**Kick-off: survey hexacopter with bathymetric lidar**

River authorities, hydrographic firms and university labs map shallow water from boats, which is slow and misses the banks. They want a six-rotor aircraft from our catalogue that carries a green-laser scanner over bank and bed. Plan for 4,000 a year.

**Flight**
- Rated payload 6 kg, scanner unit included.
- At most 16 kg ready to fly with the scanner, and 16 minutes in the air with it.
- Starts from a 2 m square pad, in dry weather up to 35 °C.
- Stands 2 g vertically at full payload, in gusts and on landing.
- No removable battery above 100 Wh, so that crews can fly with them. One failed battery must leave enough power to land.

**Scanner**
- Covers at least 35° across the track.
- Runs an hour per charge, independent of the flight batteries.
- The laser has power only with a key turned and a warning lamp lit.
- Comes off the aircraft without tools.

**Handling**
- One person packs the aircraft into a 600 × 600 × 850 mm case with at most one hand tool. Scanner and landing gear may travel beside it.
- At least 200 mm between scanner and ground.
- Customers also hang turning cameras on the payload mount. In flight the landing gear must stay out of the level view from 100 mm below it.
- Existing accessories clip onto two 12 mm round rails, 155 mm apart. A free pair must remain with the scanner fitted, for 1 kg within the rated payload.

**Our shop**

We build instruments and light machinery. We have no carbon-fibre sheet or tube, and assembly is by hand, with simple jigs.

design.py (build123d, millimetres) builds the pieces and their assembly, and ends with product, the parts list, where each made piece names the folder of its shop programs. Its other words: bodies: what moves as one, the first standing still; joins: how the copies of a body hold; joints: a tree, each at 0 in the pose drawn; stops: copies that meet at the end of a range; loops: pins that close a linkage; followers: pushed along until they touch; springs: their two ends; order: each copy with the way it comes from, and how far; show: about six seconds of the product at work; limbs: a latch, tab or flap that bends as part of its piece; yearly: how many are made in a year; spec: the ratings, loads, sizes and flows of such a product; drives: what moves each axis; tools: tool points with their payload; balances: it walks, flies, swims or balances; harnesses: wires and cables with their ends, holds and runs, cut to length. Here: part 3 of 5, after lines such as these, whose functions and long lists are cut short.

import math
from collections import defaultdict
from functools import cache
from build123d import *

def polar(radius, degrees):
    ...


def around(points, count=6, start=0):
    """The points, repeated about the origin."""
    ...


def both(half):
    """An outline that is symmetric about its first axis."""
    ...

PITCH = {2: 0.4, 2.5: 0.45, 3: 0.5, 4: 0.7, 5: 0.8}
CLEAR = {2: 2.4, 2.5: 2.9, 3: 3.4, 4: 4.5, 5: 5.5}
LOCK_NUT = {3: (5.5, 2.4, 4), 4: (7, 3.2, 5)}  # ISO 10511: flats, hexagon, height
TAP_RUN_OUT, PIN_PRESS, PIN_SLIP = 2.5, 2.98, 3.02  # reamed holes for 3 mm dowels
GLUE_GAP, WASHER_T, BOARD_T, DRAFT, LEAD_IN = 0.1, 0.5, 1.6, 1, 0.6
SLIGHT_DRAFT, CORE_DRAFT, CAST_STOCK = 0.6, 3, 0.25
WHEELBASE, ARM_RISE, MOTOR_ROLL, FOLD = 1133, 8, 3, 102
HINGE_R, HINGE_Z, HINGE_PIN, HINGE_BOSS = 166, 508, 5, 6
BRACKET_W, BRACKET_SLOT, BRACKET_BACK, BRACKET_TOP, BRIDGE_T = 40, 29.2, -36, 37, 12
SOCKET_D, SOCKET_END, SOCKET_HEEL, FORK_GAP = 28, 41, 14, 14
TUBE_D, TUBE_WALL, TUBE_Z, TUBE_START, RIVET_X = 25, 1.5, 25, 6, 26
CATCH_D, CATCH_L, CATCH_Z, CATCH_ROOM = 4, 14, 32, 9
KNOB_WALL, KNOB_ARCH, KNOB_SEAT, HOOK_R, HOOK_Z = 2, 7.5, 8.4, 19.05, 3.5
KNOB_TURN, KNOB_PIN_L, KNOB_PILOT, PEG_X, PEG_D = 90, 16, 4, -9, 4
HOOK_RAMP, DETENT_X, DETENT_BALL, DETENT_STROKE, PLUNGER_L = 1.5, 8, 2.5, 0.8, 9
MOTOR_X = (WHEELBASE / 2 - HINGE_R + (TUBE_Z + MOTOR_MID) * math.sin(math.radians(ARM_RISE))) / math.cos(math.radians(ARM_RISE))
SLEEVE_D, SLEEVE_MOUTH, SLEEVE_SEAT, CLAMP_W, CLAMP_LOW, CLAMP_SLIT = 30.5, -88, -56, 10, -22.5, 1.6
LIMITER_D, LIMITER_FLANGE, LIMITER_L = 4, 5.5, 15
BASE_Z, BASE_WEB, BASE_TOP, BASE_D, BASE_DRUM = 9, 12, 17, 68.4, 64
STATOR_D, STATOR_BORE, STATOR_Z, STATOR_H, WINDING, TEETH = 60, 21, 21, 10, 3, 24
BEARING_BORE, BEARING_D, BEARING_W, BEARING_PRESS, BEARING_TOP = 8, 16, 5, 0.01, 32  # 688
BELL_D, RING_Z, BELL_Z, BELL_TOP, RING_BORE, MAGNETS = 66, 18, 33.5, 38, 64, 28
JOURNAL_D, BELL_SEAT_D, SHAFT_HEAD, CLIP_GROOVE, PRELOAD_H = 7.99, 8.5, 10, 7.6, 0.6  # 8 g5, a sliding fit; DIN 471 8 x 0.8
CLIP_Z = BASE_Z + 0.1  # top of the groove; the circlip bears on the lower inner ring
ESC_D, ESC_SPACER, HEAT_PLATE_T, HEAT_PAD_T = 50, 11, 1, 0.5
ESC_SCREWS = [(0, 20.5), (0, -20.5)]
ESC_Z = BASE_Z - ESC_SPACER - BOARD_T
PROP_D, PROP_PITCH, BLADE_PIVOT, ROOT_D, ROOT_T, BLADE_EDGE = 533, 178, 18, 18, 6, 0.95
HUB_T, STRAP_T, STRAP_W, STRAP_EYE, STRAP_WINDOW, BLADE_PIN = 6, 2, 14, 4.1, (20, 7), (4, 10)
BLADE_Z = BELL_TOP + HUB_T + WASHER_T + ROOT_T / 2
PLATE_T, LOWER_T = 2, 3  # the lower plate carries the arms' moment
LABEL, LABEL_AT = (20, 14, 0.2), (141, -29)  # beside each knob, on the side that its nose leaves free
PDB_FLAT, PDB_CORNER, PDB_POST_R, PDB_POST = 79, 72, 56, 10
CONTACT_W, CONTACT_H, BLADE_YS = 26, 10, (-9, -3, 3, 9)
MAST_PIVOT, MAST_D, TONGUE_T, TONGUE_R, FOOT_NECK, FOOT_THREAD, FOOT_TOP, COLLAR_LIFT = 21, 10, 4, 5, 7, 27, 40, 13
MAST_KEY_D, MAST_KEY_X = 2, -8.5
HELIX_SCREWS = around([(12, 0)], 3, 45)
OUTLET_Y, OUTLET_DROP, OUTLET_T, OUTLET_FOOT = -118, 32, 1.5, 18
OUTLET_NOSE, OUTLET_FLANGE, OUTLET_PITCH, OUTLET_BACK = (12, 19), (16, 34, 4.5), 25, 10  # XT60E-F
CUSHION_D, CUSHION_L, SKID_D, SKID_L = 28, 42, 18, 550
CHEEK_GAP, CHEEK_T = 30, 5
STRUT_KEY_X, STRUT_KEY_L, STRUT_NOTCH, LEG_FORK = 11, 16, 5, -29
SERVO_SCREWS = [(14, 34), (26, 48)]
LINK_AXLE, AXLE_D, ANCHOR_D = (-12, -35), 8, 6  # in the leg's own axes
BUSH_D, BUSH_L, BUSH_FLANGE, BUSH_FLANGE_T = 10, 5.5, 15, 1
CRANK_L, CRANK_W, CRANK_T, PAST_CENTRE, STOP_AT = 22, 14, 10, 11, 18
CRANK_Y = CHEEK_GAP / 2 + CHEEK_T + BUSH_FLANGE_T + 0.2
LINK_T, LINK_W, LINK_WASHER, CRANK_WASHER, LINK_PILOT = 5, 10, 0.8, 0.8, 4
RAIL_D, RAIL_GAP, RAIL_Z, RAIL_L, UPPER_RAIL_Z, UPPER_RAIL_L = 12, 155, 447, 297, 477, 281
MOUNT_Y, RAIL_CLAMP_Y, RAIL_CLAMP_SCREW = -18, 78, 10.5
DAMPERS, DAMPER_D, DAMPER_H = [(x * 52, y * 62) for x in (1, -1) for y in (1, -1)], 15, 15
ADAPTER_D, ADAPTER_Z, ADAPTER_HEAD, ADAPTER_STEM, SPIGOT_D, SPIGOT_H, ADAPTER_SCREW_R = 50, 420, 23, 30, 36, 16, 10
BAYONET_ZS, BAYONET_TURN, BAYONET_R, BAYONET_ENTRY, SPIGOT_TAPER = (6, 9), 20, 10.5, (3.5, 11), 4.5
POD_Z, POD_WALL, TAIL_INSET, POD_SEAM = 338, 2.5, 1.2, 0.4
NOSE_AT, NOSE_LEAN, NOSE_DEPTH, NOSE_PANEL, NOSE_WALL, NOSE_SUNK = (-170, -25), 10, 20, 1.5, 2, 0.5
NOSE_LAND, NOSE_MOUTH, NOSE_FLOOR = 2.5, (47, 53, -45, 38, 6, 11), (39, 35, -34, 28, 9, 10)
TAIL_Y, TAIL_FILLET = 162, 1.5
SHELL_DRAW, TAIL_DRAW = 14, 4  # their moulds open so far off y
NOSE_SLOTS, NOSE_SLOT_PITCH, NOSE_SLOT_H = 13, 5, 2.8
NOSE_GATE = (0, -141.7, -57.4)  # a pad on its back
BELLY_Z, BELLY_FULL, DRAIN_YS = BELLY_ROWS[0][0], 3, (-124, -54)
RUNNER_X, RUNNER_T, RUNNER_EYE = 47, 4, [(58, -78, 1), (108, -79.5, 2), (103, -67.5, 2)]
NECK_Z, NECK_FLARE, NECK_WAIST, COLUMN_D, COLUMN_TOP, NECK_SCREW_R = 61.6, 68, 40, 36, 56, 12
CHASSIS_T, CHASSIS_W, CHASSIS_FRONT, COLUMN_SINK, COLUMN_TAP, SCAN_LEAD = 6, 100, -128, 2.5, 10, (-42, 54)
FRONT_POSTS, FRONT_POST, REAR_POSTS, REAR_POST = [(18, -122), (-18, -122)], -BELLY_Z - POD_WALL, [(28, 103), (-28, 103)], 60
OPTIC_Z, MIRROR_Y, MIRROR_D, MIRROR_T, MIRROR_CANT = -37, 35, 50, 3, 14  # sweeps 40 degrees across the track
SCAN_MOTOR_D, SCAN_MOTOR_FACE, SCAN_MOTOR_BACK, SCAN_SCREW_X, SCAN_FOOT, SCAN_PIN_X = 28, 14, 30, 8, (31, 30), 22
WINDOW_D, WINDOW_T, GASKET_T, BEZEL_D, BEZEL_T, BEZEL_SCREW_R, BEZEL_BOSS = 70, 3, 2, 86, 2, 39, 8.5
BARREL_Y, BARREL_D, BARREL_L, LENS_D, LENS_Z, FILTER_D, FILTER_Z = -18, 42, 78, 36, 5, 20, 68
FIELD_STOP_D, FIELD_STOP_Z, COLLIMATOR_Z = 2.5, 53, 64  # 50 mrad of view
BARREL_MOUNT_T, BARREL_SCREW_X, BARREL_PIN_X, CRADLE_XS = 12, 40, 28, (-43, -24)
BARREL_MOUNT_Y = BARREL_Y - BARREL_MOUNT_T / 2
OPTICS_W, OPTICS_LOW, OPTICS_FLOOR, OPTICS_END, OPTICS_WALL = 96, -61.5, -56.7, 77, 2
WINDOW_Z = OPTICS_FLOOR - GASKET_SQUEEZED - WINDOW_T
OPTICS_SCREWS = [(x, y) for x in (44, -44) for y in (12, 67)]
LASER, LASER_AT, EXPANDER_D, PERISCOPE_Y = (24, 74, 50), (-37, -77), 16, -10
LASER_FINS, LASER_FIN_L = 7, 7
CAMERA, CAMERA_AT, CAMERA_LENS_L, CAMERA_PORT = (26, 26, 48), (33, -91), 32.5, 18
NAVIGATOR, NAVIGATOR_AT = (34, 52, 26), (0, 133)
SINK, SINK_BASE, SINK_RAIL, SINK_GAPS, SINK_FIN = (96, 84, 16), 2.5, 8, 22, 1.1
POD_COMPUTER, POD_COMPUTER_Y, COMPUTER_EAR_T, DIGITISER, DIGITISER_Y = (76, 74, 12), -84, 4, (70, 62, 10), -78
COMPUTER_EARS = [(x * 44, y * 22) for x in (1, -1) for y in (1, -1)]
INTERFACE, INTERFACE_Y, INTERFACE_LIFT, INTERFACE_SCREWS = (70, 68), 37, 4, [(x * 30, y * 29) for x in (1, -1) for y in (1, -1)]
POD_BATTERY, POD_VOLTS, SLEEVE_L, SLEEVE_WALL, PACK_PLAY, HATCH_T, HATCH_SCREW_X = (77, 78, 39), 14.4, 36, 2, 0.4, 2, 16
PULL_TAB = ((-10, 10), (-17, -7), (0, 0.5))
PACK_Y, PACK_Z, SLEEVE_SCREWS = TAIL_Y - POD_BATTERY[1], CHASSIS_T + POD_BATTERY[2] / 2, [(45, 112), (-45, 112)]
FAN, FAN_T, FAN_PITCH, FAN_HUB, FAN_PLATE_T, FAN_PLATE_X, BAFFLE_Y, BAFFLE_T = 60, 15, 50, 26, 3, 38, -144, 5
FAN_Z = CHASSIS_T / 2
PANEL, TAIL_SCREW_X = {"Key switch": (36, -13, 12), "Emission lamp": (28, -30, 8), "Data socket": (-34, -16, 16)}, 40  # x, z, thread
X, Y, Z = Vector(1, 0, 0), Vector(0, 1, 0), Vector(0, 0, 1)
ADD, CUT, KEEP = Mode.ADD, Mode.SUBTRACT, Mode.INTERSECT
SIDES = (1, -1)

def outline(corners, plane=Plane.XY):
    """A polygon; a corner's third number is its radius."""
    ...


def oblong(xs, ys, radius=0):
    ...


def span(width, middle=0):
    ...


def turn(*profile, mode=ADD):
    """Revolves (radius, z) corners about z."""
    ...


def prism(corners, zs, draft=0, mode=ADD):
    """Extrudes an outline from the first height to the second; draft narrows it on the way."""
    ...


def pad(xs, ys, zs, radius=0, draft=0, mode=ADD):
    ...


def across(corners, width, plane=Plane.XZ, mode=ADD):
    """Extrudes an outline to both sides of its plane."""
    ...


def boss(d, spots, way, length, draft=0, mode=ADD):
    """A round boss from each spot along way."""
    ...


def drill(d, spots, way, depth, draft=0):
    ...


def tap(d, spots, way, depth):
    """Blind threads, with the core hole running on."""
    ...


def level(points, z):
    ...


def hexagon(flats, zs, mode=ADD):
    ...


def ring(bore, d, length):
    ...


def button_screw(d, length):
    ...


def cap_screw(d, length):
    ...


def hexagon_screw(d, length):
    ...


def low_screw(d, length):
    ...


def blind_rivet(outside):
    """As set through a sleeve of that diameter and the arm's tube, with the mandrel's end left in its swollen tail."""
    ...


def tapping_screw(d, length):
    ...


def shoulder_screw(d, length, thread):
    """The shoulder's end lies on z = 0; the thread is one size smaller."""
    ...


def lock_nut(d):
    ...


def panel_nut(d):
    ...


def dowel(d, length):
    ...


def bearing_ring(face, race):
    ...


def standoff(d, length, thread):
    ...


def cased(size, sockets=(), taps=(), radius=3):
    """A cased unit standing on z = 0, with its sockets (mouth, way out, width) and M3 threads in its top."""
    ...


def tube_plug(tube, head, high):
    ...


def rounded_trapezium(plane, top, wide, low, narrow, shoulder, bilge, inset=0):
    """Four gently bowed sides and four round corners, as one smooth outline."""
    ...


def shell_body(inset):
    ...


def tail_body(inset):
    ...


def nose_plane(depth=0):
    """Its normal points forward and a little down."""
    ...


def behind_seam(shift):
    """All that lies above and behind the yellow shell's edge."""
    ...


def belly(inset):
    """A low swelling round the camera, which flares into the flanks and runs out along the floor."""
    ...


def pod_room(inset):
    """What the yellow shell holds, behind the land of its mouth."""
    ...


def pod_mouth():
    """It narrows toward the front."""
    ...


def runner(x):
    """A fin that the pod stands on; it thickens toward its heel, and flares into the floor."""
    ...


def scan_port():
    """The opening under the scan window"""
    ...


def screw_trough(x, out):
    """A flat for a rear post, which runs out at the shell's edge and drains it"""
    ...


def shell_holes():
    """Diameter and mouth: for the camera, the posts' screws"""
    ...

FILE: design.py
@cache
def make_pod_shell(moulded=False):
    """The yellow fairing, in one piece from the mouth to the runners. Its small holes are drilled after moulding."""
    with BuildPart() as shell:
        if moulded:
            add([shell_body(0), belly(0), *(runner(side * RUNNER_X) for side in SIDES), *(screw_trough(x, POD_WALL) for x, _ in REAR_POSTS)])
            add([pod_room(POD_WALL), pod_mouth(), scan_port()], mode=CUT)
            add(behind_seam(0), mode=CUT)
            split(bisect_by=nose_plane(), keep=Keep.BOTTOM)
        else:
            add(make_pod_shell(moulded=True))
            for d, at in shell_holes():
                drill(d, [Vector(at) - Z], Z, 3 * POD_WALL)
    return shell.part


def neck_hole(length):
    return Solid.make_cylinder(COLUMN_D / 2 + 0.6, length, Plane((0, MOUNT_Y + 0.2, COLUMN_TOP + 0.5), z_dir=Z.rotate(Axis.X, TAIL_DRAW)))


def tail_vents():
    """Most of the cooling air leaves downward, away from the battery"""
    with BuildPart() as vents:
        with BuildSketch(Plane((0, TAIL_Y - 24, -35), X, -Z.rotate(Axis.X, TAIL_DRAW))):
            with GridLocations(0, 5.8, 1, 6):
                RectangleRounded(70, 3.4, 1.5)
        extrude(amount=70)
    return vents.part


def tail_room(angle):
    """The tail's inside, as far as that angle round the fillet of its end wall."""
    aside, along = polar(TAIL_FILLET, angle)
    return tail_body(POD_WALL + TAIL_FILLET - aside).split(Plane.XZ.offset(POD_WALL + TAIL_FILLET - along - TAIL_Y), Keep.TOP)


@cache
def make_pod_tail(moulded=False):
    """The hole for the antenna lead is drilled where the sprue stood."""
    draw, middle = Y.rotate(Axis.X, TAIL_DRAW), TAIL_Y - POD_WALL / 2
    with BuildPart() as room:
        add(tail_room(0))
        loft([tail_room(angle).faces().sort_by(Axis.Y)[-1] for angle in (0, 45, 90)])
    with BuildPart() as tail:
        add(tail_body(0).split(Plane.XZ.offset(-TAIL_Y), Keep.TOP))
        fillet(tail.edges().group_by(Axis.Y)[-1], 2.5)
        add(room.part, mode=CUT)
        add(behind_seam(POD_SEAM), mode=KEEP)
        add([neck_hole(10), tail_vents()], mode=CUT)
        for x, z, d in (*PANEL.values(), *((x, CHASSIS_T / 2, 3.2) for x in span(2 * TAIL_SCREW_X))):
            drill(d + 0.4, [Vector(x, middle, z) - draw * POD_WALL], draw, 2 * POD_WALL)
        hatch = [(0, PACK_Z, POD_BATTERY[0] + 1.2, POD_BATTERY[2] + 1.2, 10), *((x, CHASSIS_T, 4, 10, 1.9) for x in span(2 * HATCH_SCREW_X))]
        outlets = [*((side * x, PACK_Z - 3, 2.5, 24, 1.2) for side in SIDES for x in (44, 49)), *((-4, z, 44, 3, 1.2) for z in (-28, -34))]
        for x, z, wide, high, radius in hatch + outlets:  # for the battery and the cooling air
            across(oblong(span(wide), span(high), radius), 8 * POD_WALL, Plane((x, middle, z), X, draw), CUT)
        if not moulded:
            drill(10, [(0, TAIL_Y, -NAVIGATOR[2] / 2)], -Y, POD_WALL)
    return tail.part


def nose_loft(*rows):
    return Solid.make_loft([rounded_trapezium(nose_plane(depth), *shape, inset) for depth, shape, inset in rows], True)


def nose_recess():
    return nose_loft((0, NOSE_MOUTH, 1.2), (NOSE_DEPTH, NOSE_FLOOR, 0))

@cache
def make_pod_nose():
    """The black recess in the shell's mouth, with a raised panel on its floor; cooling air comes in by the slots in its flanks."""
    back = NOSE_DEPTH + NOSE_WALL
    with BuildPart() as slots:
        for k in range(NOSE_SLOTS):
            loft([outline(oblong(span(120), span(NOSE_SLOT_H + depth / 30, NOSE_SLOT_PITCH * (k - NOSE_SLOTS // 2))), nose_plane(depth)) for depth in (0, back)])
        add(nose_loft((0, NOSE_MOUTH, 5), (back, NOSE_MOUTH, 4.5)), mode=KEEP)
        add(nose_loft((0, NOSE_FLOOR, -2.5), (back, NOSE_FLOOR, -2)), mode=CUT)
    with BuildPart() as nose:
        add(nose_loft((NOSE_SUNK, NOSE_MOUTH, 1.5 * GLUE_GAP), (NOSE_LAND, NOSE_MOUTH, 0.6), (back, NOSE_FLOOR, -1.5)))
        add(nose_recess(), mode=CUT)
        add(nose_loft((NOSE_DEPTH - NOSE_PANEL, NOSE_FLOOR, 4), (NOSE_DEPTH + 0.5, NOSE_FLOOR, 2)))
        add(nose_loft((back - NOSE_PANEL, NOSE_FLOOR, 5.5), (back + 0.5, NOSE_FLOOR, 3.5)), mode=CUT)
        add(slots.part, mode=CUT)
        boss(3, [NOSE_GATE], -Y, 1.2)
    return nose.part


def neck_screws():
    return around([(NECK_SCREW_R, 0)], 4, 45)


def bezel_screws():
    return around([(BEZEL_SCREW_R, 0)], 4, 45)


def unit_screws(size, at=(0, 0)):
    return [(at[0], at[1] + side * (size[1] / 2 - 6)) for side in SIDES]


def sunk_screws():
    """What hangs under the chassis is screwed from above."""
    return unit_screws(LASER, LASER_AT) + unit_screws(CAMERA, CAMERA_AT) + unit_screws(NAVIGATOR, NAVIGATOR_AT) + [(side * BARREL_SCREW_X, BARREL_MOUNT_Y) for side in SIDES] + FRONT_POSTS + REAR_POSTS


def unit_pins(size, at=(0, 0)):
    return [(at[0] + side * 7, at[1] + side * (size[1] / 2 - 12)) for side in SIDES]


def locating_pins():
    """Laser, receiver, scanner and inertial unit each stand on two dowels, which keep the boresight."""
    return unit_pins(LASER, LASER_AT) + unit_pins(NAVIGATOR, NAVIGATOR_AT) + [(side * x, y) for side in SIDES for x, y in ((BARREL_PIN_X, BARREL_MOUNT_Y), (SCAN_PIN_X, SCAN_FOOT[1]))]


@cache
def make_pod_neck():
    shoulder, r = ADAPTER_Z - POD_Z - NECK_Z, SPIGOT_D / 2 - 0.05
    top, foot = shoulder + SPIGOT_H, NECK_Z - COLUMN_TOP
    with BuildPart() as neck:
        turn((0, -foot), (COLUMN_D / 2 - 0.5, -foot), (COLUMN_D / 2, 0.5 - foot), (COLUMN_D / 2, 0), (NECK_FLARE / 2, 0), (NECK_FLARE / 2, 1), (NECK_WAIST / 2, 5, 12), (NECK_WAIST / 2, shoulder), (r, shoulder), (r, top - SPIGOT_TAPER), (r - 1, top), (0, top))
        drill(CLEAR[4], level(neck_screws(), -foot), Z, top)
        drill(8, level(neck_screws(), 7), Z, top)
        tap(5, [(-r, 0, shoulder + SPIGOT_H / 2)], X, 11)
        for side, z in zip(SIDES, BAYONET_ZS):
            drill(CATCH_D - 0.02, [(0, side * (BAYONET_R - 2), shoulder + z)], Y * side, r)
    return neck.part


@cache
def make_pod_column():
    high = COLUMN_TOP - CHASSIS_T
    with BuildPart() as column:
        add(ring(14, COLUMN_D, high))
        chamfer(column.edges().filter_by(GeomType.CIRCLE).group_by(SortBy.RADIUS)[-1], 0.5)
        tap(4, level(neck_screws(), 0), Z, COLUMN_TAP)
        tap(4, level(neck_screws(), high), -Z, COLUMN_TAP)
    return column.part


@cache
def make_optical_chassis():
    rear, half = TAIL_Y - POD_WALL, CHASSIS_W / 2
    with BuildPart() as chassis:
        side = [(half, CHASSIS_FRONT, 4), (half, PACK_Y + SLEEVE_L, 4), (half - 4, rear, 2)]
        prism(side + [(-x, y, r) for x, y, r in reversed(side)], (0, CHASSIS_T))
        drill(CLEAR[3], level(sunk_screws() + OPTICS_SCREWS, 0), Z, CHASSIS_T)
        drill(6.5, level(sunk_screws() + OPTICS_SCREWS, CHASSIS_T - 2), Z, 2)
        drill(PIN_PRESS, level(locating_pins(), 0), Z, CHASSIS_T)
        drill(CLEAR[4], [(*SCAN_LEAD, 0)], Z, CHASSIS_T)
        drill(8, [(x, y + MOUNT_Y, 0) for x, y in neck_screws()], Z, COLUMN_SINK)
        drill(CLEAR[4], [(x, y + MOUNT_Y, 0) for x, y in neck_screws()], Z, CHASSIS_T)
        threads = [(x, y + POD_COMPUTER_Y) for x, y in COMPUTER_EARS] + [(x, y + INTERFACE_Y) for x, y in INTERFACE_SCREWS] + [(s * SCAN_FOOT[0], SCAN_FOOT[1]) for s in SIDES] + SLEEVE_SCREWS
        drill(3, level(threads, 0), Z, CHASSIS_T)
        tap(3, [(s * FAN_PLATE_X, CHASSIS_FRONT, CHASSIS_T / 2) for s in SIDES], Y, 7.5)
        tap(3, [(s * x, rear, CHASSIS_T / 2) for s in SIDES for x in (TAIL_SCREW_X, HATCH_SCREW_X)], -Y, 7.5)
    return chassis.part


def scan_axis():
    """Origin where the beam meets the mirror, z up the scan motor's shaft."""
    return Plane((0, MIRROR_Y, OPTIC_Z), X, Y + Z)


@cache
def make_scanner_bracket():
    """A foot under the chassis, and a leg at 45 degrees that carries the scan motor."""
    t, axis = 4, scan_axis()
    tip, back = (tuple(axis.from_local_coords((0, SCAN_MOTOR_D / 2, SCAN_MOTOR_BACK + s)))[1:] for s in (0, t))
    with BuildPart() as bracket:
        across([(SCAN_FOOT[1] - 8, 0), (SCAN_FOOT[1] - 8, -t), (sum(tip) + t, -t, 8.5), tip, back, (sum(back), 0)], 2 * SCAN_FOOT[0] + 12, Plane.YZ)
        drill(CLEAR[3], [(side * SCAN_FOOT[0], SCAN_FOOT[1], 0) for side in SIDES], -Z, t)
        drill(PIN_SLIP, [(side * SCAN_PIN_X, SCAN_FOOT[1], 0) for side in SIDES], -Z, t)
        drill(CLEAR[3], [axis.from_local_coords((side * SCAN_SCREW_X, 4, SCAN_MOTOR_BACK)) for side in SIDES], axis.z_dir, t)
    return bracket.part


@cache
def make_scan_motor():
    with BuildPart() as motor:
        turn((2.03, SCAN_MOTOR_FACE), (SCAN_MOTOR_D / 2, SCAN_MOTOR_FACE, 1), (SCAN_MOTOR_D / 2, SCAN_MOTOR_BACK, 1), (0, SCAN_MOTOR_BACK), (0, SCAN_MOTOR_BACK - 3), (2.03, SCAN_MOTOR_BACK - 3))
        drill(3, [(side * SCAN_SCREW_X, 4, SCAN_MOTOR_BACK) for side in SIDES], -Z, 6)
    return motor.part


@cache
def make_scan_shaft():
    with BuildPart() as shaft:
        boss(4, [(0, 0, 7)], Z, SCAN_MOTOR_BACK - 10.05)
        pad((1.5, 3), span(4), (7, SCAN_MOTOR_FACE), mode=CUT)  # flat for the set screw
    return shaft.part


@cache
def make_mirror_hub():
    """Its canted face carries the mirror, so that the beam sweeps a cone."""
    with BuildPart() as hub:
        boss(20, [(0, 0, 0)], Z, SCAN_MOTOR_FACE - 0.5)
        split(bisect_by=Plane.XY.rotated((MIRROR_CANT, 0, 0)).offset(MIRROR_T), keep=Keep.TOP)
        drill(4.02, [(0, 0, 0)], Z, SCAN_MOTOR_FACE)
        drill(3, [(0, 0, 10)], X, 10)
    return hub.part


@cache
def make_set_screw():
    with BuildPart() as screw:
        turn((0, 0), (1.5, 0), (1.5, -7.5), (1, -8), (0, -8))
        hexagon(1.5, (-2, 0), CUT)
    return screw.part


@cache
def make_receiver_barrel():
    """From the lens at z = 5, through the field stop at its focus, back to the collimator, the filter and the detector."""
    r, lens, cell, throat, (front, back) = BARREL_D / 2, LENS_D / 2 + 0.05, FILTER_D / 2 + 0.05, FILTER_D / 2 - 2, span(1, FIELD_STOP_Z)
    with BuildPart() as barrel:
        turn((lens + 0.95, 0), (r - 0.5, 0), (r, 0.5), (r, BARREL_MOUNT_T), (r + 1, BARREL_MOUNT_T), (r + 1, 30), (cell + 3, 50), (cell + 3, BARREL_L), (cell, BARREL_L), (cell, COLLIMATOR_Z), (throat, COLLIMATOR_Z),
             (throat, back), (FIELD_STOP_D / 2, back), (FIELD_STOP_D / 2, front), (throat, front), (throat, 46), (lens - 1.5, 28), (lens - 1.5, LENS_Z + 3), (lens, LENS_Z + 3), (lens, LENS_Z + 1.5), (lens + 0.95, LENS_Z + 1.5))
    return barrel.part


@cache
def make_lens_ring():
    with BuildPart() as retainer:
        add(ring(LENS_D - 3, LENS_D + 2, 3))
        pad(span(2 * LENS_D), span(2), (0, 0.8), mode=CUT)  # for the slotted key
    return retainer.part


@cache
def make_receiver_lens():
    with BuildPart() as lens:
        with BuildSketch(Plane.XZ):
            with BuildLine():
                Polyline((LENS_D / 2 - 2, 0), (LENS_D / 2, 0), (LENS_D / 2, 2.6), (LENS_D / 2 - 0.4, 3), (0, 3), (0, -4))
                TangentArc((0, -4), (LENS_D / 2 - 2, 0), tangent=(1, 0))
            make_face()
        revolve(axis=Axis.Z)
    return lens.part


@cache
def make_detector():
    with BuildPart() as detector:
        turn((0, FILTER_Z + 3), (FILTER_D / 2, FILTER_Z + 3), (FILTER_D / 2, BARREL_L), (13, BARREL_L), (13, BARREL_L + 16, 1), (0, BARREL_L + 16))
    return detector.part


@cache
def make_barrel_mount():
    """Hangs under z = 0 as the front wall of the sealed optical cell. It carries the receiver, takes the end of the beam expander, and holds the periscope between two jaws."""
    face = BARREL_MOUNT_T / 2
    with BuildPart() as mount:
        across([(-OPTICS_W / 2, 0), (-OPTICS_W / 2, OPTICS_LOW, 2), (OPTICS_W / 2, OPTICS_LOW, 2), (OPTICS_W / 2, 0)], BARREL_MOUNT_T)
        for side in SIDES:
            extrude(outline(oblong(CRADLE_XS, span(4, OPTIC_Z + side * 7.05)), Plane.XZ.offset(-face)), BARREL_Y - PERISCOPE_Y - 5)
        drill(BARREL_D + 0.06, [(0, -face, OPTIC_Z)], Y, BARREL_MOUNT_T)
        drill(EXPANDER_D + 0.5, [(LASER_AT[0], -face, OPTIC_Z)], Y, BARREL_MOUNT_T - 2)
        drill(8, [(LASER_AT[0], -face, OPTIC_Z)], Y, BARREL_MOUNT_T)
        tap(3, around([(BARREL_SCREW_X, 0, 0)], 2), -Z, 7.5)
        drill(PIN_SLIP, around([(BARREL_PIN_X, 0, 0)], 2), -Z, 7)
    return mount.part


@cache
def make_laser():
    with BuildPart() as laser:
        add(cased(LASER, [((-LASER[0] / 2, 26, LASER[2] - 6), -X, 9.2)], unit_screws(LASER)))
        drill(PIN_SLIP, level(unit_pins(LASER), LASER[2]), -Z, 5)
        for k in range(LASER_FINS):
            pad((-LASER[0] / 2 - LASER_FIN_L, 0), span(LASER[1] - 8), span(1.2, LASER[2] - 13 - 3.5 * k))
        drill(12, [(0, LASER[1] / 2, LASER[2] + OPTIC_Z)], -Y, 5)
    return laser.part


@cache
def make_beam_expander():
    length = BARREL_Y - 2.1 - LASER_AT[1] - LASER[1] / 2
    with BuildPart() as expander:
        turn((0, -4), (6, -4), (6, 0), (EXPANDER_D / 2 - 1, 0), (EXPANDER_D / 2 - 1, 8), (EXPANDER_D / 2, 10), (EXPANDER_D / 2, length), (0, length))
    return expander.part


@cache
def make_periscope():
    """A rhomboid prism that shifts the beam onto the receiver's axis."""
    with BuildPart() as glass:
        prism([(LASER_AT[0] - 5, -5), (-5, -5), (5, 5), (LASER_AT[0] + 5, 5)], span(10))
    return glass.part


@cache
def make_camera():
    with BuildPart() as camera:
        add(cased(CAMERA, [((0, CAMERA[1] / 2, CAMERA[2] - 12), Y, 9.2)], unit_screws(CAMERA)))
        turn((0, 1 - CAMERA_LENS_L), (6, 1 - CAMERA_LENS_L), (7, -CAMERA_LENS_L), (9, -CAMERA_LENS_L), (9, -14), (10.5, -12), (10.5, 0), (0, 0))
    return camera.part


@cache
def make_camera_hood():
    """Its flange lies under z = 0, the cover glass sits on its ledge, and its tube reaches up to the lens, which sees 57 degrees through it."""
    r, top = CAMERA_PORT / 2, -CAMERA[2] - CAMERA_LENS_L - BELLY_Z - 0.5
    with BuildPart() as hood:
        turn((r - 0.5, -2.5), (r + 1.5, -2.5), (r + 2, -2), (r + 2, 0), (r + 0.95, 0), (r + 0.95, top), (r + 0.05, top), (r + 0.05, 0), (r - 0.5, 0))
    return hood.part


@cache
def make_pod_navigator():
    with BuildPart() as unit:
        add(cased(NAVIGATOR, [((0, -NAVIGATOR[1] / 2, NAVIGATOR[2] / 2), -Y, 7.9)], unit_screws(NAVIGATOR)))
        boss(6.3, [(0, NAVIGATOR[1] / 2, NAVIGATOR[2] / 2)], Y, 8)  # SMA socket
        drill(PIN_SLIP, level(unit_pins(NAVIGATOR), NAVIGATOR[2]), -Z, 5)
    return unit.part


def sink_section():
    half, high = SINK[0] / 2, SINK[2]
    pitch = (SINK[0] - 2 * SINK_RAIL + SINK_FIN) / SINK_GAPS
    gaps = [SINK_RAIL - half + k * pitch for k in range(SINK_GAPS)]
    return [(half, high), (half, 0), (-half, 0), (-half, high), *(p for x in gaps for p in ((x, high), (x, SINK_BASE), (x + pitch - SINK_FIN, SINK_BASE), (x + pitch - SINK_FIN, high)))]


@cache
def make_heat_sink():
    """Lies on the chassis over the laser, in the fan's blast; the computer lies on its fins and closes the channels."""
    with BuildPart() as sink:
        across(sink_section(), SINK[1])
        drill(CLEAR[3], level(COMPUTER_EARS, 0), Z, SINK[2])
    return sink.part


@cache
def make_pod_computer():
    rear, z = POD_COMPUTER[1] / 2, POD_COMPUTER[2] / 2
    with BuildPart() as computer:
        add(cased(POD_COMPUTER, [((27, rear, z), Y, 17.9), ((-29, rear, z), Y, 9), ((POD_COMPUTER[0] / 2, 0, z), X, 9.2)], radius=1.5))
        for x, y in COMPUTER_EARS:
            pad(span(12, x - math.copysign(2, x)), span(9, y), (0, COMPUTER_EAR_T), 2)
        drill(CLEAR[3], level(COMPUTER_EARS, 0), Z, COMPUTER_EAR_T)
    return computer.part


def optics_body(inset):
    """It runs on past the barrel mount, against which the cover is open."""
    low, floor = OPTICS_LOW + inset, OPTICS_FLOOR + inset
    with BuildPart() as body:
        pad(span(OPTICS_W - 2 * inset), (BARREL_Y - 20, OPTICS_END - inset), (0, OPTICS_LOW - 1), draft=SLIGHT_DRAFT)
        across([(BARREL_Y - 10, 0), (BARREL_Y - 10, low), (BARREL_Y + 3, low, 8 - inset), (MIRROR_Y - WINDOW_D / 2 - 5, floor, 4 + inset), (OPTICS_END, floor), (OPTICS_END, 0)], OPTICS_W, Plane.YZ, KEEP)
        corners = [edge for edge in body.edges() if edge.center().Z < -1 and edge.center().Y > BARREL_Y - 9 and (abs(edge.center().X) > 1 or edge.center().Y > MIRROR_Y)]
        fillet(corners, 1.5 * OPTICS_WALL - inset)
    return body.part


def optics_flutes():
    """They core the screws' columns out from below."""
    with BuildPart() as flutes:
        for x, y in OPTICS_SCREWS:
            pad(span(12, x + math.copysign(4.2, x)), span(4.2, y), (OPTICS_LOW, -11), 1.9, SLIGHT_DRAFT)
    return flutes.part


@cache
def make_optics_cover():
    """Shuts periscope, lens and mirror off from the cooling air. A bead of silicone seals it to chassis and barrel mount, and its floor is the scan window's seat."""
    screws, r = [(x, y + MIRROR_Y) for x, y in bezel_screws()], WINDOW_D / 2 + 1.75
    with BuildPart() as rim:  # round the window, with a flared foot
        turn(*((r + aside, z) for z, aside in both([(OPTICS_FLOOR, 1.6), (OPTICS_FLOOR - 0.6, 1), (WINDOW_Z, 0.93)])))
    with BuildPart() as room:
        add(optics_body(OPTICS_WALL))
        for x, y in OPTICS_SCREWS:
            pad(span(14, x + math.copysign(3.5, x)), span(7, y), (0, OPTICS_LOW), 3.2, -SLIGHT_DRAFT, CUT)
    with BuildPart() as cover:
        add(optics_body(0))
        add([room.part, optics_flutes()], mode=CUT)
        split(bisect_by=Plane.XZ.offset(-BARREL_Y), keep=Keep.BOTTOM)
        drill(2.5, level(OPTICS_SCREWS, 0), -Z, 9, SLIGHT_DRAFT)
        boss(6.2, level(screws, OPTICS_FLOOR), -Z, OPTICS_FLOOR - WINDOW_Z, DRAFT)
        boss(6, level(screws, OPTICS_FLOOR), Z, WINDOW_Z + BEZEL_BOSS - OPTICS_FLOOR, DRAFT)
        add(Pos(0, MIRROR_Y) * rim.part)
        drill(WINDOW_D - 8, [(0, MIRROR_Y, OPTICS_FLOOR)], Z, OPTICS_WALL)
        drill(2.5, level(screws, WINDOW_Z), Z, BEZEL_BOSS, SLIGHT_DRAFT)
    return cover.part


@cache
def make_digitiser():
    with BuildPart() as digitiser:
        add(cased(DIGITISER))
        for x in range(-28, 29, 7):  # cooling ribs
            pad(span(4, x), span(DIGITISER[1]), (DIGITISER[2] - 3, DIGITISER[2]), mode=CUT)
    return digitiser.part


@cache
def make_interface_board():
    with BuildPart() as board:
        pad(span(INTERFACE[0]), span(INTERFACE[1]), (0, BOARD_T))
        drill(3.2, level(INTERFACE_SCREWS, 0), Z, BOARD_T)
    return board.part


@cache
def make_pod_battery():
    """Its contacts lie in z = 0, its on-off key and its folded pull tab on the far end."""
    with BuildPart() as battery:
        prism(pack_outline(0), (0, POD_BATTERY[1]))
        boss(8, [(0, 0, POD_BATTERY[1])], Z, 1.5)
        pad(*PULL_TAB[:2], [POD_BATTERY[1] + z for z in PULL_TAB[2]])
        for x in BLADE_YS[:2]:
            pad(span(1.2, x), span(7), (0, 7.5), mode=CUT)
    return battery.part


def pack_outline(out):
    return oblong(span(POD_BATTERY[0] + 2 * out), span(POD_BATTERY[2] + 2 * out), 10 + out)


@cache
def make_pod_plug():
    with BuildPart() as plug:
        pad(span(CONTACT_W), span(CONTACT_H), (-8, -0.5))
        pad(span(CONTACT_W + 6), span(CONTACT_H + 6), (-2, -0.5))
        for x in BLADE_YS[:2]:
            pad(span(1.2, x), span(6), (-1, 7))
    return plug.part


def sleeve_body(out):
    """The pack's room, grown by out; it runs on past the sleeve's mouth."""
    with BuildPart() as body:
        pad(span(POD_BATTERY[0] + 4 * PACK_PLAY + 2 * out), (PACK_Y - 2.3 - out, TAIL_Y), (CHASSIS_T, CHASSIS_T + POD_BATTERY[2] + PACK_PLAY + out), draft=SLIGHT_DRAFT)
        fillet(body.edges().group_by(Axis.Z)[-1].filter_by(Axis.Y), 10 + out)
        fillet(body.faces().sort_by(Axis.Y)[0].edges().sort_by(Axis.Z)[1:], SLEEVE_WALL / 2 + out)
    return body.part


def plug_window():
    with BuildPart() as window:
        across(oblong(span(CONTACT_W + 0.4), span(CONTACT_H + 0.4, PACK_Z)), 60, Plane.XZ.offset(32 - PACK_Y))
    return window.part


@cache
def make_battery_sleeve():
    """Stands on the chassis, and leads the pod's battery onto its plug."""
    with BuildPart() as sleeve:
        add(sleeve_body(SLEEVE_WALL))
        pad(span(CHASSIS_W), (0, PACK_Y + SLEEVE_L), (CHASSIS_T, COLUMN_TOP), draft=CORE_DRAFT, mode=KEEP)
        for x, y in SLEEVE_SCREWS:
            pad(span(11, x - math.copysign(1, x)), span(12, y), (CHASSIS_T + 3, CHASSIS_T), 1, -DRAFT)
        add([sleeve_body(0), plug_window()], mode=CUT)
        drill(CLEAR[3], level(SLEEVE_SCREWS, CHASSIS_T), Z, 3)
    return sleeve.part


@cache
def make_battery_hatch():
    """A door that two thumb screws hold on the tail; it keeps the pack on its plug. y points down."""
    screws = [(x, PACK_Z - CHASSIS_T / 2, 0) for x in span(2 * HATCH_SCREW_X)]
    with BuildPart() as hatch:
        prism(pack_outline(1.5), (0, HATCH_T), 2 * DRAFT)
        pad(span(2 * HATCH_SCREW_X + 12), (0, screws[0][1] + 6), (0, HATCH_T), 4, 2 * DRAFT)
        pad(span(30), span(2, -10), (HATCH_T, 11), 0.9, DRAFT)  # grip
        fillet(hatch.faces().filter_by(Plane.XY).group_by(Axis.Z)[1][0].inner_wires()[0].edges(), 0.8)
        pad(*(span(b - a + 2, (a + b) / 2) for a, b in PULL_TAB[:2]), (0, PULL_TAB[2][1] + 0.1), 1, mode=CUT)
        drill(CLEAR[3], screws, Z, HATCH_T)
        drill(10, [(0, 0, 0)], Z, HATCH_T)
    return hatch.part


@cache
def make_hatch_screw():
    with BuildPart() as screw:
        turn((0, -10), (1.1, -10), (1.5, -9.6), (1.5, 0), (6, 0), (6, 2.1), (5.6, 2.5), (0, 2.5))
    return screw.part


@cache
def make_fan_baffle():
    """Closes the shell round the fan, so that it draws from the nose alone; y points down."""
    plane = Plane((0, BAFFLE_Y, 0), X, Y)
    with BuildPart() as baffle:
        extrude(plane.to_local_coords(shell_body(POD_WALL - 0.3).split(plane).faces().sort_by(Axis.Y)[0]), BAFFLE_T, Z)
        pad(span(FAN), span(FAN, -FAN_Z), (0, BAFFLE_T), 3, mode=CUT)
    return baffle.part


def fan_screws():
    return around([(FAN_PITCH / 2, FAN_PITCH / 2)], 4)


@cache
def make_fan_plate():
    """Screwed to the chassis' front edge, so that the fan blows over the heat sink and under the chassis alike."""
    with BuildPart() as plate:
        pad(span(FAN), span(FAN), (0, FAN_PLATE_T), 3)
        pad(span(2 * FAN_PLATE_X + 10), span(14), (0, FAN_PLATE_T), 3)
        drill(FAN - 5, [(0, 0, 0)], Z, FAN_PLATE_T)
        drill(3, level(fan_screws(), 0), Z, FAN_PLATE_T)
        drill(CLEAR[3], around([(FAN_PLATE_X, 0, 0)], 2), Z, FAN_PLATE_T)
    return plate.part


@cache
def make_fan_frame():
    with BuildPart() as frame:
        pad(span(FAN), span(FAN), (0, FAN_T), 3)
        drill(FAN - 2.6, [(0, 0, 0)], Z, FAN_T)
        boss(FAN_HUB, [(0, 0, 0)], Z, 2)
        boss(6, [(0, 0, 2)], Z, 6)
        for k in range(3):
            prism(around([(9, -1.2), (FAN / 2 - 1, -1.2), (FAN / 2 - 1, 1.2), (9, 1.2)], 1, 120 * k + 90), (0, 2))
        drill(3.5, level(fan_screws(), 0), Z, FAN_T)
    return frame.part


@cache
def make_fan_rotor():
    with BuildPart() as rotor:
        turn((3.03, 2.5), (FAN_HUB / 2, 2.5), (FAN_HUB / 2, FAN_T - 0.5), (0, FAN_T - 0.5), (0, 8.03), (3.03, 8.03))
        for k in range(7):
            extrude(outline([(-5, 3), (-4, 3), (5, FAN_T - 1), (4, FAN_T - 1)], Plane.YZ.rotated((0, 0, 360 / 7 * k)).offset(FAN_HUB / 2 - 2)), (FAN - FAN_HUB) / 2 - 0.5)
    return rotor.part


@cache
def make_key_switch():
    """The panel's face lies on z = 0."""
    with BuildPart() as switch:
        turn((0, -20), (5, -20), (5, -10), (6, -10), (6, 0), (7.5, 0), (7, 2.5), (0, 2.5))
        pad(span(1.4), span(6), (-6, 2.5), mode=CUT)
    return switch.part


@cache
def make_emission_lamp():
    with BuildPart() as lamp:
        turn((0, -16), (3.3, -16), (3.3, -10), (4, -10), (4, 0), (5, 0), (5, 1.5), (3, 1.5), (3, 4.5, 2.5), (0, 4.5))
    return lamp.part


@cache
def make_data_socket():
    with BuildPart() as socket:
        turn((0, -16), (6, -16), (6, -10), (8, -10), (8, 0), (9.5, 0), (9, 2), (0, 2))
        pad(span(8.4), span(2.6), (-5, 2), 1.2, mode=CUT)  # USB Type-C receptacle
    return socket.part


@cache
def make_window_gasket():
    return ring(WINDOW_D - 8, WINDOW_D, GASKET_T)


@cache
def make_window_bezel():
    with BuildPart() as bezel:
        add(ring(WINDOW_D - 6, BEZEL_D, BEZEL_T))
        drill(3.2, level(bezel_screws(), 0), Z, BEZEL_T)
    return bezel.part


# What is made and what is bought

CARBON = "phenolic laminate"
ALLOY, SHEET, NYLON, BLEND = "aluminium 6061-T6", "aluminium 5052-H32", "PA6-GF30", "PC-ABS V0"
BLACK, GRAPHITE, ANODISED, RED, YELLOW = "#1c1d21 plastic", "#26272b plastic", "black anodised", "#b3172b plastic", "#e3a008 paint"
PIECES, STANDARD = {}, {}


def made(material, finish, *names, **more):
    for name in names:
        PIECES[name] = {"folder": name.lower().replace(" ", "_"), "material": material, "finish": finish, **more}


def bought(name, text, shape=None, **more):
    PIECES[name] = {"bought": text, **more}
    if shape:
        STANDARD[name] = shape


def thread(d, start, end, male=False, pitch=None):
    return {"male": male, "d": d, "pitch": pitch or PITCH[d], "from": list(start), "to": list(end)}


def unit_threads(size):
    return [thread(3, (x, y, size[2]), (x, y, size[2] - 7)) for x, y in unit_screws(size)]


made(CARBON, GRAPHITE, "Lower plate", "Upper plate", "Arm tube", "Side arm tube", "Leg strut", "Skid", "Payload rail", "Upper rail", "Damper base", "Floating plate")
made("aluminium 7075-T6", ANODISED, "Mast rod", "Survey mast")
made("aluminium A380", "black paint", "Hinge bracket", "Root socket", "Rail hanger", "Mirrored rail hanger")
made(ALLOY, ANODISED, "Motor base", "Motor bell", "Propeller hub", "Propeller strap", "Mast base", "Survey mast base", "Antenna seat", "Retract block", "Retract cheek", "Retract crank", "Retract link",
     "Leg socket", "Rail clamp", "Pod adapter", "Pod neck", "Pod column", "Optical chassis", "Scanner bracket", "Mirror hub", "Barrel mount", "Camera hood", "Window bezel")
made(ALLOY, ANODISED, "Mast foot", threads=[thread(MAST_D, (0, 0, FOOT_NECK), (0, 0, FOOT_THREAD), True, 1)])
made(ALLOY, ANODISED, "Mast collar", threads=[thread(MAST_D, (0, 0, FOOT_NECK), (0, 0, FOOT_NECK + 6), False, 1)])
made(ALLOY, ANODISED, "Receiver barrel", threads=[thread(LENS_D + 2, (0, 0, 0), (0, 0, LENS_Z), False, 0.5)])
made(ALLOY, ANODISED, "Lens ring", threads=[thread(LENS_D + 2, (0, 0, 0), (0, 0, 3), True, 0.5)])
made(SHEET, "aluminium", "Heat plate", "Guard plate")
made(SHEET, ANODISED, "Outlet bracket", "Fan plate")
made("aluminium 6063-T6", ANODISED, "Heat sink")
made("stainless steel 303", "stainless steel", "Motor shaft", "Spring anchor")
made("alloy steel 42CrMo4", "zinc steel", "Link axle")
made(NYLON, BLACK, "Motor housing", "CCW blade", "CW blade", "Battery bay", "Skid tee", "Aerial holder", "Disc tray", "Spring collar")
made(NYLON, RED, "Red motor housing", folder="motor_housing")
made(NYLON, RED, "Latch knob", "Clamp lever")
made(BLEND, GRAPHITE, "Case half", "End cap")
made(BLEND, BLACK, "Top cover", "Pod tail", "Pod nose", "Optics cover", "Battery sleeve", "Battery hatch")
made(BLEND, YELLOW, "Pod shell")
made("acrylic", "#d9dde0 plastic", "Lamp window")
made("silicone", "#4a4d55 plastic", "Power key", "Heat pad")
made("rubber EPDM", "black rubber", "Window gasket", "Arm grommet")
made("foam", "black foam", "Skid cushion", "Fan baffle", "Cell pad")
made("FR4", "green", "Speed controller", "Distribution board", "Monitor board", "Interface board")

for d, length in ((2.5, 6), (2.5, 20), (3, 6), (3, 8), (3, 10), (3, 12), (3, 16), (3, 20), (3, 25), (4, 6), (4, 8), (4, 10), (4, 12)):
    bought(f"Button screw M{d}x{length}", f"ISO7380 M{d}x{length}", button_screw(d, length), finish="blackened steel")
for d, length in ((2.5, 20), (3, 12), (4, 20)):
    bought(f"Cap screw M{d}x{length}", f"ISO4762 M{d}x{length}", cap_screw(d, length), finish="blackened steel")
bought("Lever screw", "ISO4017 M4x25", hexagon_screw(4, 25), finish="blackened steel")
for d in LOCK_NUT:
    bought(f"Lock nut M{d}", f"ISO10511 M{d}", lock_nut(d), finish="blackened steel")
for name, d, length, tail in (("Pivot screw", HINGE_PIN, BRACKET_W, 8), ("Knob screw", 5, KNOB_PIN_L, 8), ("Blade screw", *BLADE_PIN, 7), ("Link screw", HINGE_PIN, 6 + LINK_PILOT, 6)):
    bought(name, f"socket shoulder screw {d} x {length:g}, M{d - 1} x {tail}, class 12.9", shoulder_screw(d, length, tail), material="alloy steel 12.9", finish="blackened steel", threads=[thread(d - 1, (0, 0, 0), (0, 0, -tail), True)])
for name, length, depth in (("Board post", PDB_POST, PDB_POST / 2), ("Pod post", REAR_POST, 9), ("Long pod post", FRONT_POST, 9)):
    bought(name, f"hexagon standoff M3 x {length:g}, female-female, aluminium", standoff(3, length, depth), material="aluminium", finish="aluminium", threads=[thread(3, (0, 0, 0), (0, 0, depth)), thread(3, (0, 0, length), (0, 0, length - depth))])
for name, bore, d, t in (("Blade washer", 4.3, 14, WASHER_T), ("Link washer", 5.3, 10, LINK_WASHER)):
    bought(name, f"PTFE washer {bore} x {d} x {t}", ring(bore, d, t), material="PTFE", finish="white plastic")
bought("Pivot washer", f"self-adhesive nylon washer 5.3 x 10 x {WASHER_T}", ring(5.3, 10, WASHER_T), material="PA6", finish="white plastic")
bought("Tapping screw", "TAPPING 2.9x9.5", tapping_screw(2.9, 9.5), finish="blackened steel")
bought("Set screw", "ISO4026 M3x8")
bought("Thumb screw", "knurled thumb screw M5 x 16, with collar and nylon locking patch", material="stainless steel", finish="blackened steel", threads=[thread(5, (0, 0, 0), (0, 0, -16), True)])
bought("Wave washer", "crest-to-crest wave spring washer 6.4 x 8.2 x 0.25, 5 turns of 3.5 waves, free height 2.05, 80 N/mm", ring(6.4, 8.2, KNOB_PIN_L - KNOB_PILOT - PLATE_T - KNOB_SEAT), material="stainless spring steel 17-7PH", finish="stainless steel", grams=0.2, flexible=True)
bought("Blade spring", "three disc springs EN 16983 C 8 in series, 4.2 x 8 x 0.2, free height 1.35, 85 N/mm", ring(4.2, 8, BLADE_PIN[1] - STRAP_T - ROOT_T - 2 * WASHER_T), material="stainless spring steel 301", finish="stainless steel", grams=0.17, flexible=True)
bought("Crank washer", "plain washer ISO 7093 3.2 x 9 x 0.8", ring(3.2, 9, CRANK_WASHER), material="steel", finish="blackened steel")
bought("Crank bush", f"flanged steel-backed PTFE bush {AXLE_D} x {BUSH_D} x {BUSH_L}", material="steel", finish="steel")
bought("Hatch screw", "low knurled thumb screw M3 x 10, with nylon locking patch", material="stainless steel", finish="blackened steel", threads=[thread(3, (0, 0, 0), (0, 0, -10), True)])
bought("Catch pin", f"ISO2338 {CATCH_D}x{CATCH_L}", dowel(CATCH_D, CATCH_L))
for name, d, length in (("Dowel pin", 3, 8), ("Locating pin", 3, 10), ("Strut pin", 3, STRUT_KEY_L), ("Mast pin", MAST_KEY_D, 6), ("Bayonet pin", CATCH_D, CATCH_L)):
    bought(name, f"ISO2338 {d}x{length}", dowel(d, length))
bought("Mast screw", "ultra-low head socket screw M4 x 8, head 8 x 0.9", low_screw(4, 8), material="alloy steel 10.9", finish="blackened steel", threads=[thread(4, (0, 0, 0), (0, 0, -8), True)])
PLUNGER = f"ball spring plunger M4 x {PLUNGER_L}, ball {DETENT_BALL}, stroke {DETENT_STROKE}, 12 to 18 N, with locking patch"
bought("Detent plunger", PLUNGER, material="stainless steel", finish="stainless steel", threads=[thread(4, (0, 0, 0), (0, 0, -PLUNGER_L), True)])
bought("Detent ball", PLUNGER, material="stainless steel", finish="stainless steel")
bought("Compression limiter", f"flanged, knurled compression limiter for M2.5, {LIMITER_D} x {LIMITER_L}, aluminium", material="aluminium", finish="aluminium")
bought("Bearing spring", "crest-to-crest bearing preload washer 8.1 x 10.5 x 0.18, 2 turns of 3.5 waves, free height 0.95, 50 N/mm", ring(8.1, 10.5, PRELOAD_H), material="stainless spring steel 17-7PH", finish="stainless steel", grams=0.1, flexible=True)
for name, length, outside in (("Blind rivet", 6, SOCKET_D), ("Sleeve rivet", 8, SLEEVE_D)):
    bought(name, f"blind rivet ISO 15977 3 x {length}, aluminium", blind_rivet(outside), material="aluminium AlMg3.5", finish="aluminium", grams=0.3, set=True)
bought("Circlip", "shaft circlip DIN 471 8 x 0.8, groove 7.6 x 0.9", material="spring steel", finish="blackened spring steel", grams=0.24, flexible=True)
bought("Bearing inner ring", "BEARING 688", bearing_ring(BEARING_BORE, 10.6))
bought("Bearing outer ring", "BEARING 688", bearing_ring(BEARING_D, 10.66))
bought("Controller spacer", f"aluminium round spacer M2.5 x {ESC_SPACER}, plain, outside 4.5", ring(2.7, 4.5, ESC_SPACER), material="aluminium", finish="aluminium")
bought("Board spacer", f"aluminium round spacer M3 x {INTERFACE_LIFT}, plain, outside 6", ring(3.2, 6, INTERFACE_LIFT), material="aluminium", finish="aluminium")

for name, d, head in (("Skid plug", SKID_D, SKID_D + 2), ("Rail plug", RAIL_D, RAIL_D)):
    bought(name, f"tube plug for {d} x {TUBE_WALL} round tube", tube_plug(d, head, 4), material="LDPE", finish=BLACK)
bought("Damper", "rubber buffer mount 15 x 15 M4, two tapped holes", finish="black rubber", grams=7, threads=[thread(4, (0, 0, 0), (0, 0, 5)), thread(4, (0, 0, DAMPER_H), (0, 0, DAMPER_H - 5))])
MOTOR_SET = "frameless brushless outrunner motor set 6010, 130 KV, 24N28P, 44.4 V 900 W"
bought("Stator", MOTOR_SET, finish="copper", grams=108)
bought("Magnet ring", MOTOR_SET, finish="black paint", material="steel", grams=44)
SERVO = "retract servo 8.4 V 2 A, metal gears, potentiometer, through shaft, 3.2 N m"
bought("Retract servo", SERVO, finish=BLACK, grams=68, threads=[thread(3, (x, side * CHEEK_GAP / 2, z), (x, side * (CHEEK_GAP / 2 - 7), z)) for x, z in SERVO_SCREWS for side in SIDES])
bought("Servo shaft", SERVO, finish="steel", material="steel", grams=20, threads=[thread(3, (0, 0, side * (CRANK_Y + CRANK_T - 0.3)), (0, 0, side * (CRANK_Y + CRANK_T - 8.8))) for side in SIDES])
bought("Leg spring", "extension spring 1.2 x 9 x 200 with long hooks, 0.6 N/mm, stainless", material="stainless spring steel 301", finish="stainless steel", grams=16, flexible=True)
bought("Cell stack", "lithium polymer cell stack 6S, 22.2 V, 4.5 Ah, 99.9 Wh, with thermistor, on a pin header with balance taps", finish="aluminium", grams=510)
bought("Pack socket", "battery blade socket, 4 poles, keyed, 60 V 50 A", finish=BLACK, grams=7)
bought("Bay plug", "battery blade plug, 4 poles, keyed, 60 V 50 A, board mount", finish=BLACK, grams=9)
bought("Flight computer", "flight controller with inertial unit and barometer, 9 V 5 W", finish="dark grey paint", grams=66)
bought("Inertial unit", "redundant inertial unit with CAN lead, 5 V 0.5 W", finish="dark grey paint", grams=40)
bought("Navigation head", "GNSS and compass head with CAN lead, 5 V 0.5 W", finish=GRAPHITE, grams=45)
bought("Power module", "power module with lead, 11 to 52 V in, 9 V 3 A out, fused", finish="dark grey paint", grams=45)
bought("Radio", "2.4 GHz control and video radio, 9 V 8 W", finish="dark grey paint", grams=70)
bought("Radio aerial", "2.4 GHz blade aerial, 50 ohm, with coaxial lead", finish=BLACK, grams=6)
bought("Status lamp", "RGB LED status lamp with lead, 9 V 1 W", finish="#d9dde0 plastic", grams=12)
bought("Warning label", f"self-adhesive polyester label {LABEL[0]} x {LABEL[1]}, printed: hold the motor housing, then turn the knob", finish="#e3a008 plastic", grams=0.1)
bought("Power outlet", "XT60 panel socket, 60 V 30 A", finish="#d98a1c plastic", grams=7, threads=[thread(2.5, (0, y, -OUTLET_T), (0, y, -OUTLET_T - OUTLET_FLANGE[2])) for y in span(OUTLET_PITCH)])
bought("Survey antenna", "multi-band helical GNSS antenna, SMA, 5 V", finish=BLACK, grams=42, threads=[thread(3, (*at, 0), (*at, 6)) for at in HELIX_SCREWS])
bought("Laser", "pulsed 532 nm class 3B laser head with driver and trigger lead, finned case, 14.4 V 30 W", finish="dark grey paint", grams=200)
bought("Beam expander", "laser beam expander 5x, 532 nm", finish=ANODISED, grams=10)
bought("Periscope", "rhomboid prism 10 x 10, offset 37", finish="clear", material="glass")
SCANNER = "brushless scanner motor 28 x 16 with driver, preloaded bearings and optical encoder, 14.4 V 6 W"
bought("Scan motor", SCANNER, finish="aluminium", grams=55, threads=[thread(3, (side * SCAN_SCREW_X, 4, SCAN_MOTOR_BACK), (side * SCAN_SCREW_X, 4, SCAN_MOTOR_BACK - 6)) for side in SIDES])
bought("Scan shaft", SCANNER, finish="steel", material="steel", grams=2)
bought("Scan mirror", f"front-surface mirror {MIRROR_D} x {MIRROR_T}", ring(0, MIRROR_D, MIRROR_T), finish="chrome", material="glass")
bought("Receiver lens", f"aspheric lens {LENS_D}, focal length 50", finish="clear", material="glass")
bought("Collimator", f"mounted aspheric lens {FILTER_D} x {FILTER_Z - COLLIMATOR_Z}, focal length 13", ring(0, FILTER_D, FILTER_Z - COLLIMATOR_Z), finish="clear", material="glass")
bought("Green filter", f"532 nm band-pass filter {FILTER_D} x 3", ring(0, FILTER_D, 3), finish="#2fae5a plastic", material="glass")
bought("Scan window", f"coated optical window {WINDOW_D} x {WINDOW_T}", ring(0, WINDOW_D, WINDOW_T), finish="clear", material="glass")
bought("Camera window", f"coated optical window {CAMERA_PORT} x 2", ring(0, CAMERA_PORT, 2), finish="clear", material="glass")
bought("Detector", "silicon photomultiplier module, 5 V over its coaxial lead", finish="aluminium", grams=22)
bought("Camera", "global-shutter camera module with 8 mm f/4 lens, 5 V 2 W", finish="dark grey paint", grams=75)
bought("Pod navigator", "survey-grade GNSS and inertial unit, 14.4 V 4 W", finish="#8a1c22 paint", grams=90)
bought("Pod computer", "embedded computer with storage and command radio, 14.4 V 20 W", finish="dark grey paint", grams=130)
bought("Digitiser", "full-waveform digitiser, stacks on the computer, 12 V 15 W", finish="aluminium", grams=70)
bought("Pod battery", "lithium-ion battery pack 14.4 V 6.8 Ah, 4S2P, with protection, thermistor, on-off key, pull tab and blade socket", finish="#23406e plastic", grams=500)
bought("Pod plug", "battery blade plug, 2 poles, keyed, 30 V 15 A, panel mount, with XT30 lead", finish=BLACK, grams=6)
for name in ("Fan frame", "Fan rotor"):
    bought(name, "fan with brushless motor, 60 x 60 x 15, 12 V 3 W, 12 l/s, 70 Pa", material="pbt, glass-filled", finish=BLACK)
bought("Key switch", "key switch M12, single pole, 30 V 4 A", finish="chrome", grams=18, threads=[thread(12, (0, 0, 0), (0, 0, -10), True, 1)])
bought("Emission lamp", "LED panel lamp M8, red, 15 V 20 mA", finish="red plastic", grams=5, threads=[thread(8, (0, 0, 0), (0, 0, -10), True, 0.75)])
bought("Data socket", "sealed USB-C panel socket M16, with lead", finish=BLACK, grams=9, threads=[thread(16, (0, 0, 0), (0, 0, -10), True, 1)])
for name, d, pitch in (("Key switch nut", 12, 1), ("Lamp nut", 8, 0.75), ("Data socket nut", 16, 1)):
    bought(name, f"panel nut M{d} x {pitch}", panel_nut(d), material="brass", finish="chrome", threads=[thread(d, (0, 0, 0), (0, 0, 2), False, pitch)])
for name, size in (("Laser", LASER), ("Camera", CAMERA), ("Pod navigator", NAVIGATOR)):
    PIECES[name]["threads"] = unit_threads(size)


# Where each copy sits, what it moves with, and the order of assembly

PLACES, BODIES = defaultdict(list), defaultdict(list)
JOINS, JOINTS, STOPS, LOOPS, LIMBS, FOLLOWERS, SPRINGS, DRIVES, HARNESSES = ([] for _ in range(9))
BLADE_ANGLES = (96, 2, 10, 143, 120, 7)  # to each arm
BLADE_LAG = {"blade 1b": -7, "blade 5b": -12}
NOSE_ARMS, SIDE_ARMS = (4, 5), {0: "left", 3: "right"}
BLADE_FOLD, BLADE_STOW, CATCH_BEND = (-133, 147), 78, 3.6
UNDER_ARMS = ("Retract block", "Rail hanger", "Mirrored rail hanger")
FOLD_STOPS = [f"{piece}-{n}" for n in (1, 2) for piece in UNDER_ARMS]
STRUT_PULL = 360  # with its spring unhooked and its clamp slack a leg is free after 28, and is laid aside before the arm above it folds


def facing(point, way, x=None):
    """At the point, with z along way."""
    return Plane(point, x, way).location if x else Plane(point, z_dir=way).location


class Bench:
    """A sub-assembly with its own axes."""

    def __init__(self, name, frame=Location(), body="frame"):
        self.name, self.frame, self.body, self.steps = name, frame, body, []

    def point(self, *p):
        return [round(v, 3) for v in (self.frame * Pos(*p)).position]

    def way(self, v):
        return [round(c, 6) for c in (self.frame * Pos(*v)).position - self.frame.position]

    def copy(self, piece, at=Location(), body=None):
        PLACES[piece].append(self.frame * at)
        BODIES[body or self.body].append(name := f"{piece}-{len(PLACES[piece])}")
        return name

    def step(self, copies, way, travel=40):
        self.steps.append({"put": copies, **({"from": self.way(way), "travel": travel} if self.steps else {})})
        return copies

    def fit(self, piece, at=Location(), way=Z, travel=40, body=None, **joins):
        """One copy, brought in from way; glue=other and the like name its joins."""
        (name,) = self.step([self.copy(piece, at, body)], way, travel)
        JOINS.extend([name, other, kind] for kind, other in joins.items())
        return name

    def several(self, piece, spots, way, travel=25, body=None):
        """Screws, nuts or posts, each with its z along the way it comes from."""
        return self.step([self.copy(piece, facing(spot, way), body) for spot in spots], way, travel)

    def take(self, other, way, travel=60):
        self.steps.append({"group": other.name, "steps": other.steps})
        self.step([f"@{other.name}"], way, travel)

    def shifted(self, at, body=None):
        """The same sub-assembly, from other axes."""
        other = Bench(self.name, self.frame * at, body or self.body)
        other.steps = self.steps
        return other

    def joint(self, name, on, at, axis, kind="hinge", **more):
        JOINTS.append({"name": name, "type": kind, "on": on, "moves": name, "at": self.point(*at), "axis": self.way(axis), **more})


def build_motor(frame, n):
    motor, rotor = Bench(f"motor {n}", frame, f"arm {n}"), f"rotor {n}"
    base = motor.fit("Motor base")
    for z, way in ((BASE_Z, -Z), (BEARING_TOP - BEARING_W, Z)):
        outer, _ = motor.step([motor.copy("Bearing outer ring", Pos(0, 0, z)), motor.copy("Bearing inner ring", Pos(0, 0, z), rotor)], way, 12)
        JOINS.append([outer, base, "press"])  # a light press with retaining compound
    stator = motor.fit("Stator", glue=base)
    motor.fit("Bearing spring", Pos(0, 0, BEARING_TOP), Z, 10, rotor)
    top = Bench(f"bell {n}", frame * Rot(0, 0, BLADE_ANGLES[n - 1]), rotor)
    bell = top.fit("Motor bell")
    shaft = top.fit("Motor shaft", press=bell)
    magnets = top.fit("Magnet ring", way=-Z, glue=bell)
    motor.take(top, Z)
    motor.fit("Circlip", Pos(0, 0, CLIP_Z - 0.9), -Z, 10, rotor, snap=shaft)
    motor.several("Controller spacer", level(ESC_SCREWS, BASE_Z), -Z)
    sink = ESC_Z - HEAT_PAD_T - HEAT_PLATE_T
    controller = Bench(f"controller {n}", frame, motor.body)  # takes its supply leads while it lies open
    board = controller.fit("Speed controller", Pos(0, 0, ESC_Z))
    film = controller.fit("Heat pad", Pos(0, 0, ESC_Z - HEAT_PAD_T), -Z, glue=board)  # adhesive on both faces
    controller.fit("Heat plate", Pos(0, 0, sink), -Z, glue=film)
    motor.take(controller, -Z)
    motor.several("Button screw M2.5x20", level(ESC_SCREWS, sink), -Z)
    motor.joint(rotor, f"arm {n}", (0, 0, STATOR_Z), Z)
    DRIVES.append({"joint": rotor, "by": [stator, magnets], "rated": 0.7, "peak": 1.4, "speed": 5000 * 6, "brake": False})
    return motor


def build_propeller(frame, n):
    prop = Bench(f"propeller {n}", frame, f"rotor {n}")
    prop.fit("Propeller hub", Pos(0, 0, BELL_TOP))
    top = BELL_TOP + HUB_T
    for letter, angle in (("a", 0), ("b", 180)):
        root, name = prop.shifted(Rot(0, 0, angle) * Pos(BLADE_PIVOT, 0, 0)), f"blade {n}{letter}"
        root.fit("Blade washer", Pos(0, 0, top))
        blade = root.fit("CCW blade" if n % 2 else "CW blade", Pos(0, 0, BLADE_Z) * Rot(0, 0, lag := BLADE_LAG.get(name, 0)), body=name)
        washer = root.fit("Blade washer", Pos(0, 0, BLADE_Z + ROOT_T / 2))
        root.joint(name, prop.body, (0, 0, BLADE_Z), Z, range=sorted(end * (1 if n % 2 else -1) - lag for end in BLADE_FOLD), holds_by=[washer, blade])  # pressed by the blade spring
    prop.fit("Propeller strap", Pos(0, 0, BLADE_Z + ROOT_T / 2 + WASHER_T))
    prop.several("Blade spring", around([(BLADE_PIVOT, 0, BLADE_Z + ROOT_T / 2 + WASHER_T + STRAP_T)], 2), Z)
    prop.several("Blade screw", around([(BLADE_PIVOT, 0, top)], 2), Z)
    return prop


def hinge_frame(k):
    return Rot(0, 0, 60 * k) * Pos(HINGE_R, 0, HINGE_Z)


def arm_frame(k):
    return hinge_frame(k) * Rot(0, -ARM_RISE, 0)


def motor_frame(k):
    """Neighbours lean opposite ways, so that thrust helps to yaw."""
    return arm_frame(k) * Pos(MOTOR_X, 0, TUBE_Z) * Rot(MOTOR_ROLL * (-1) ** k, 0, 0)
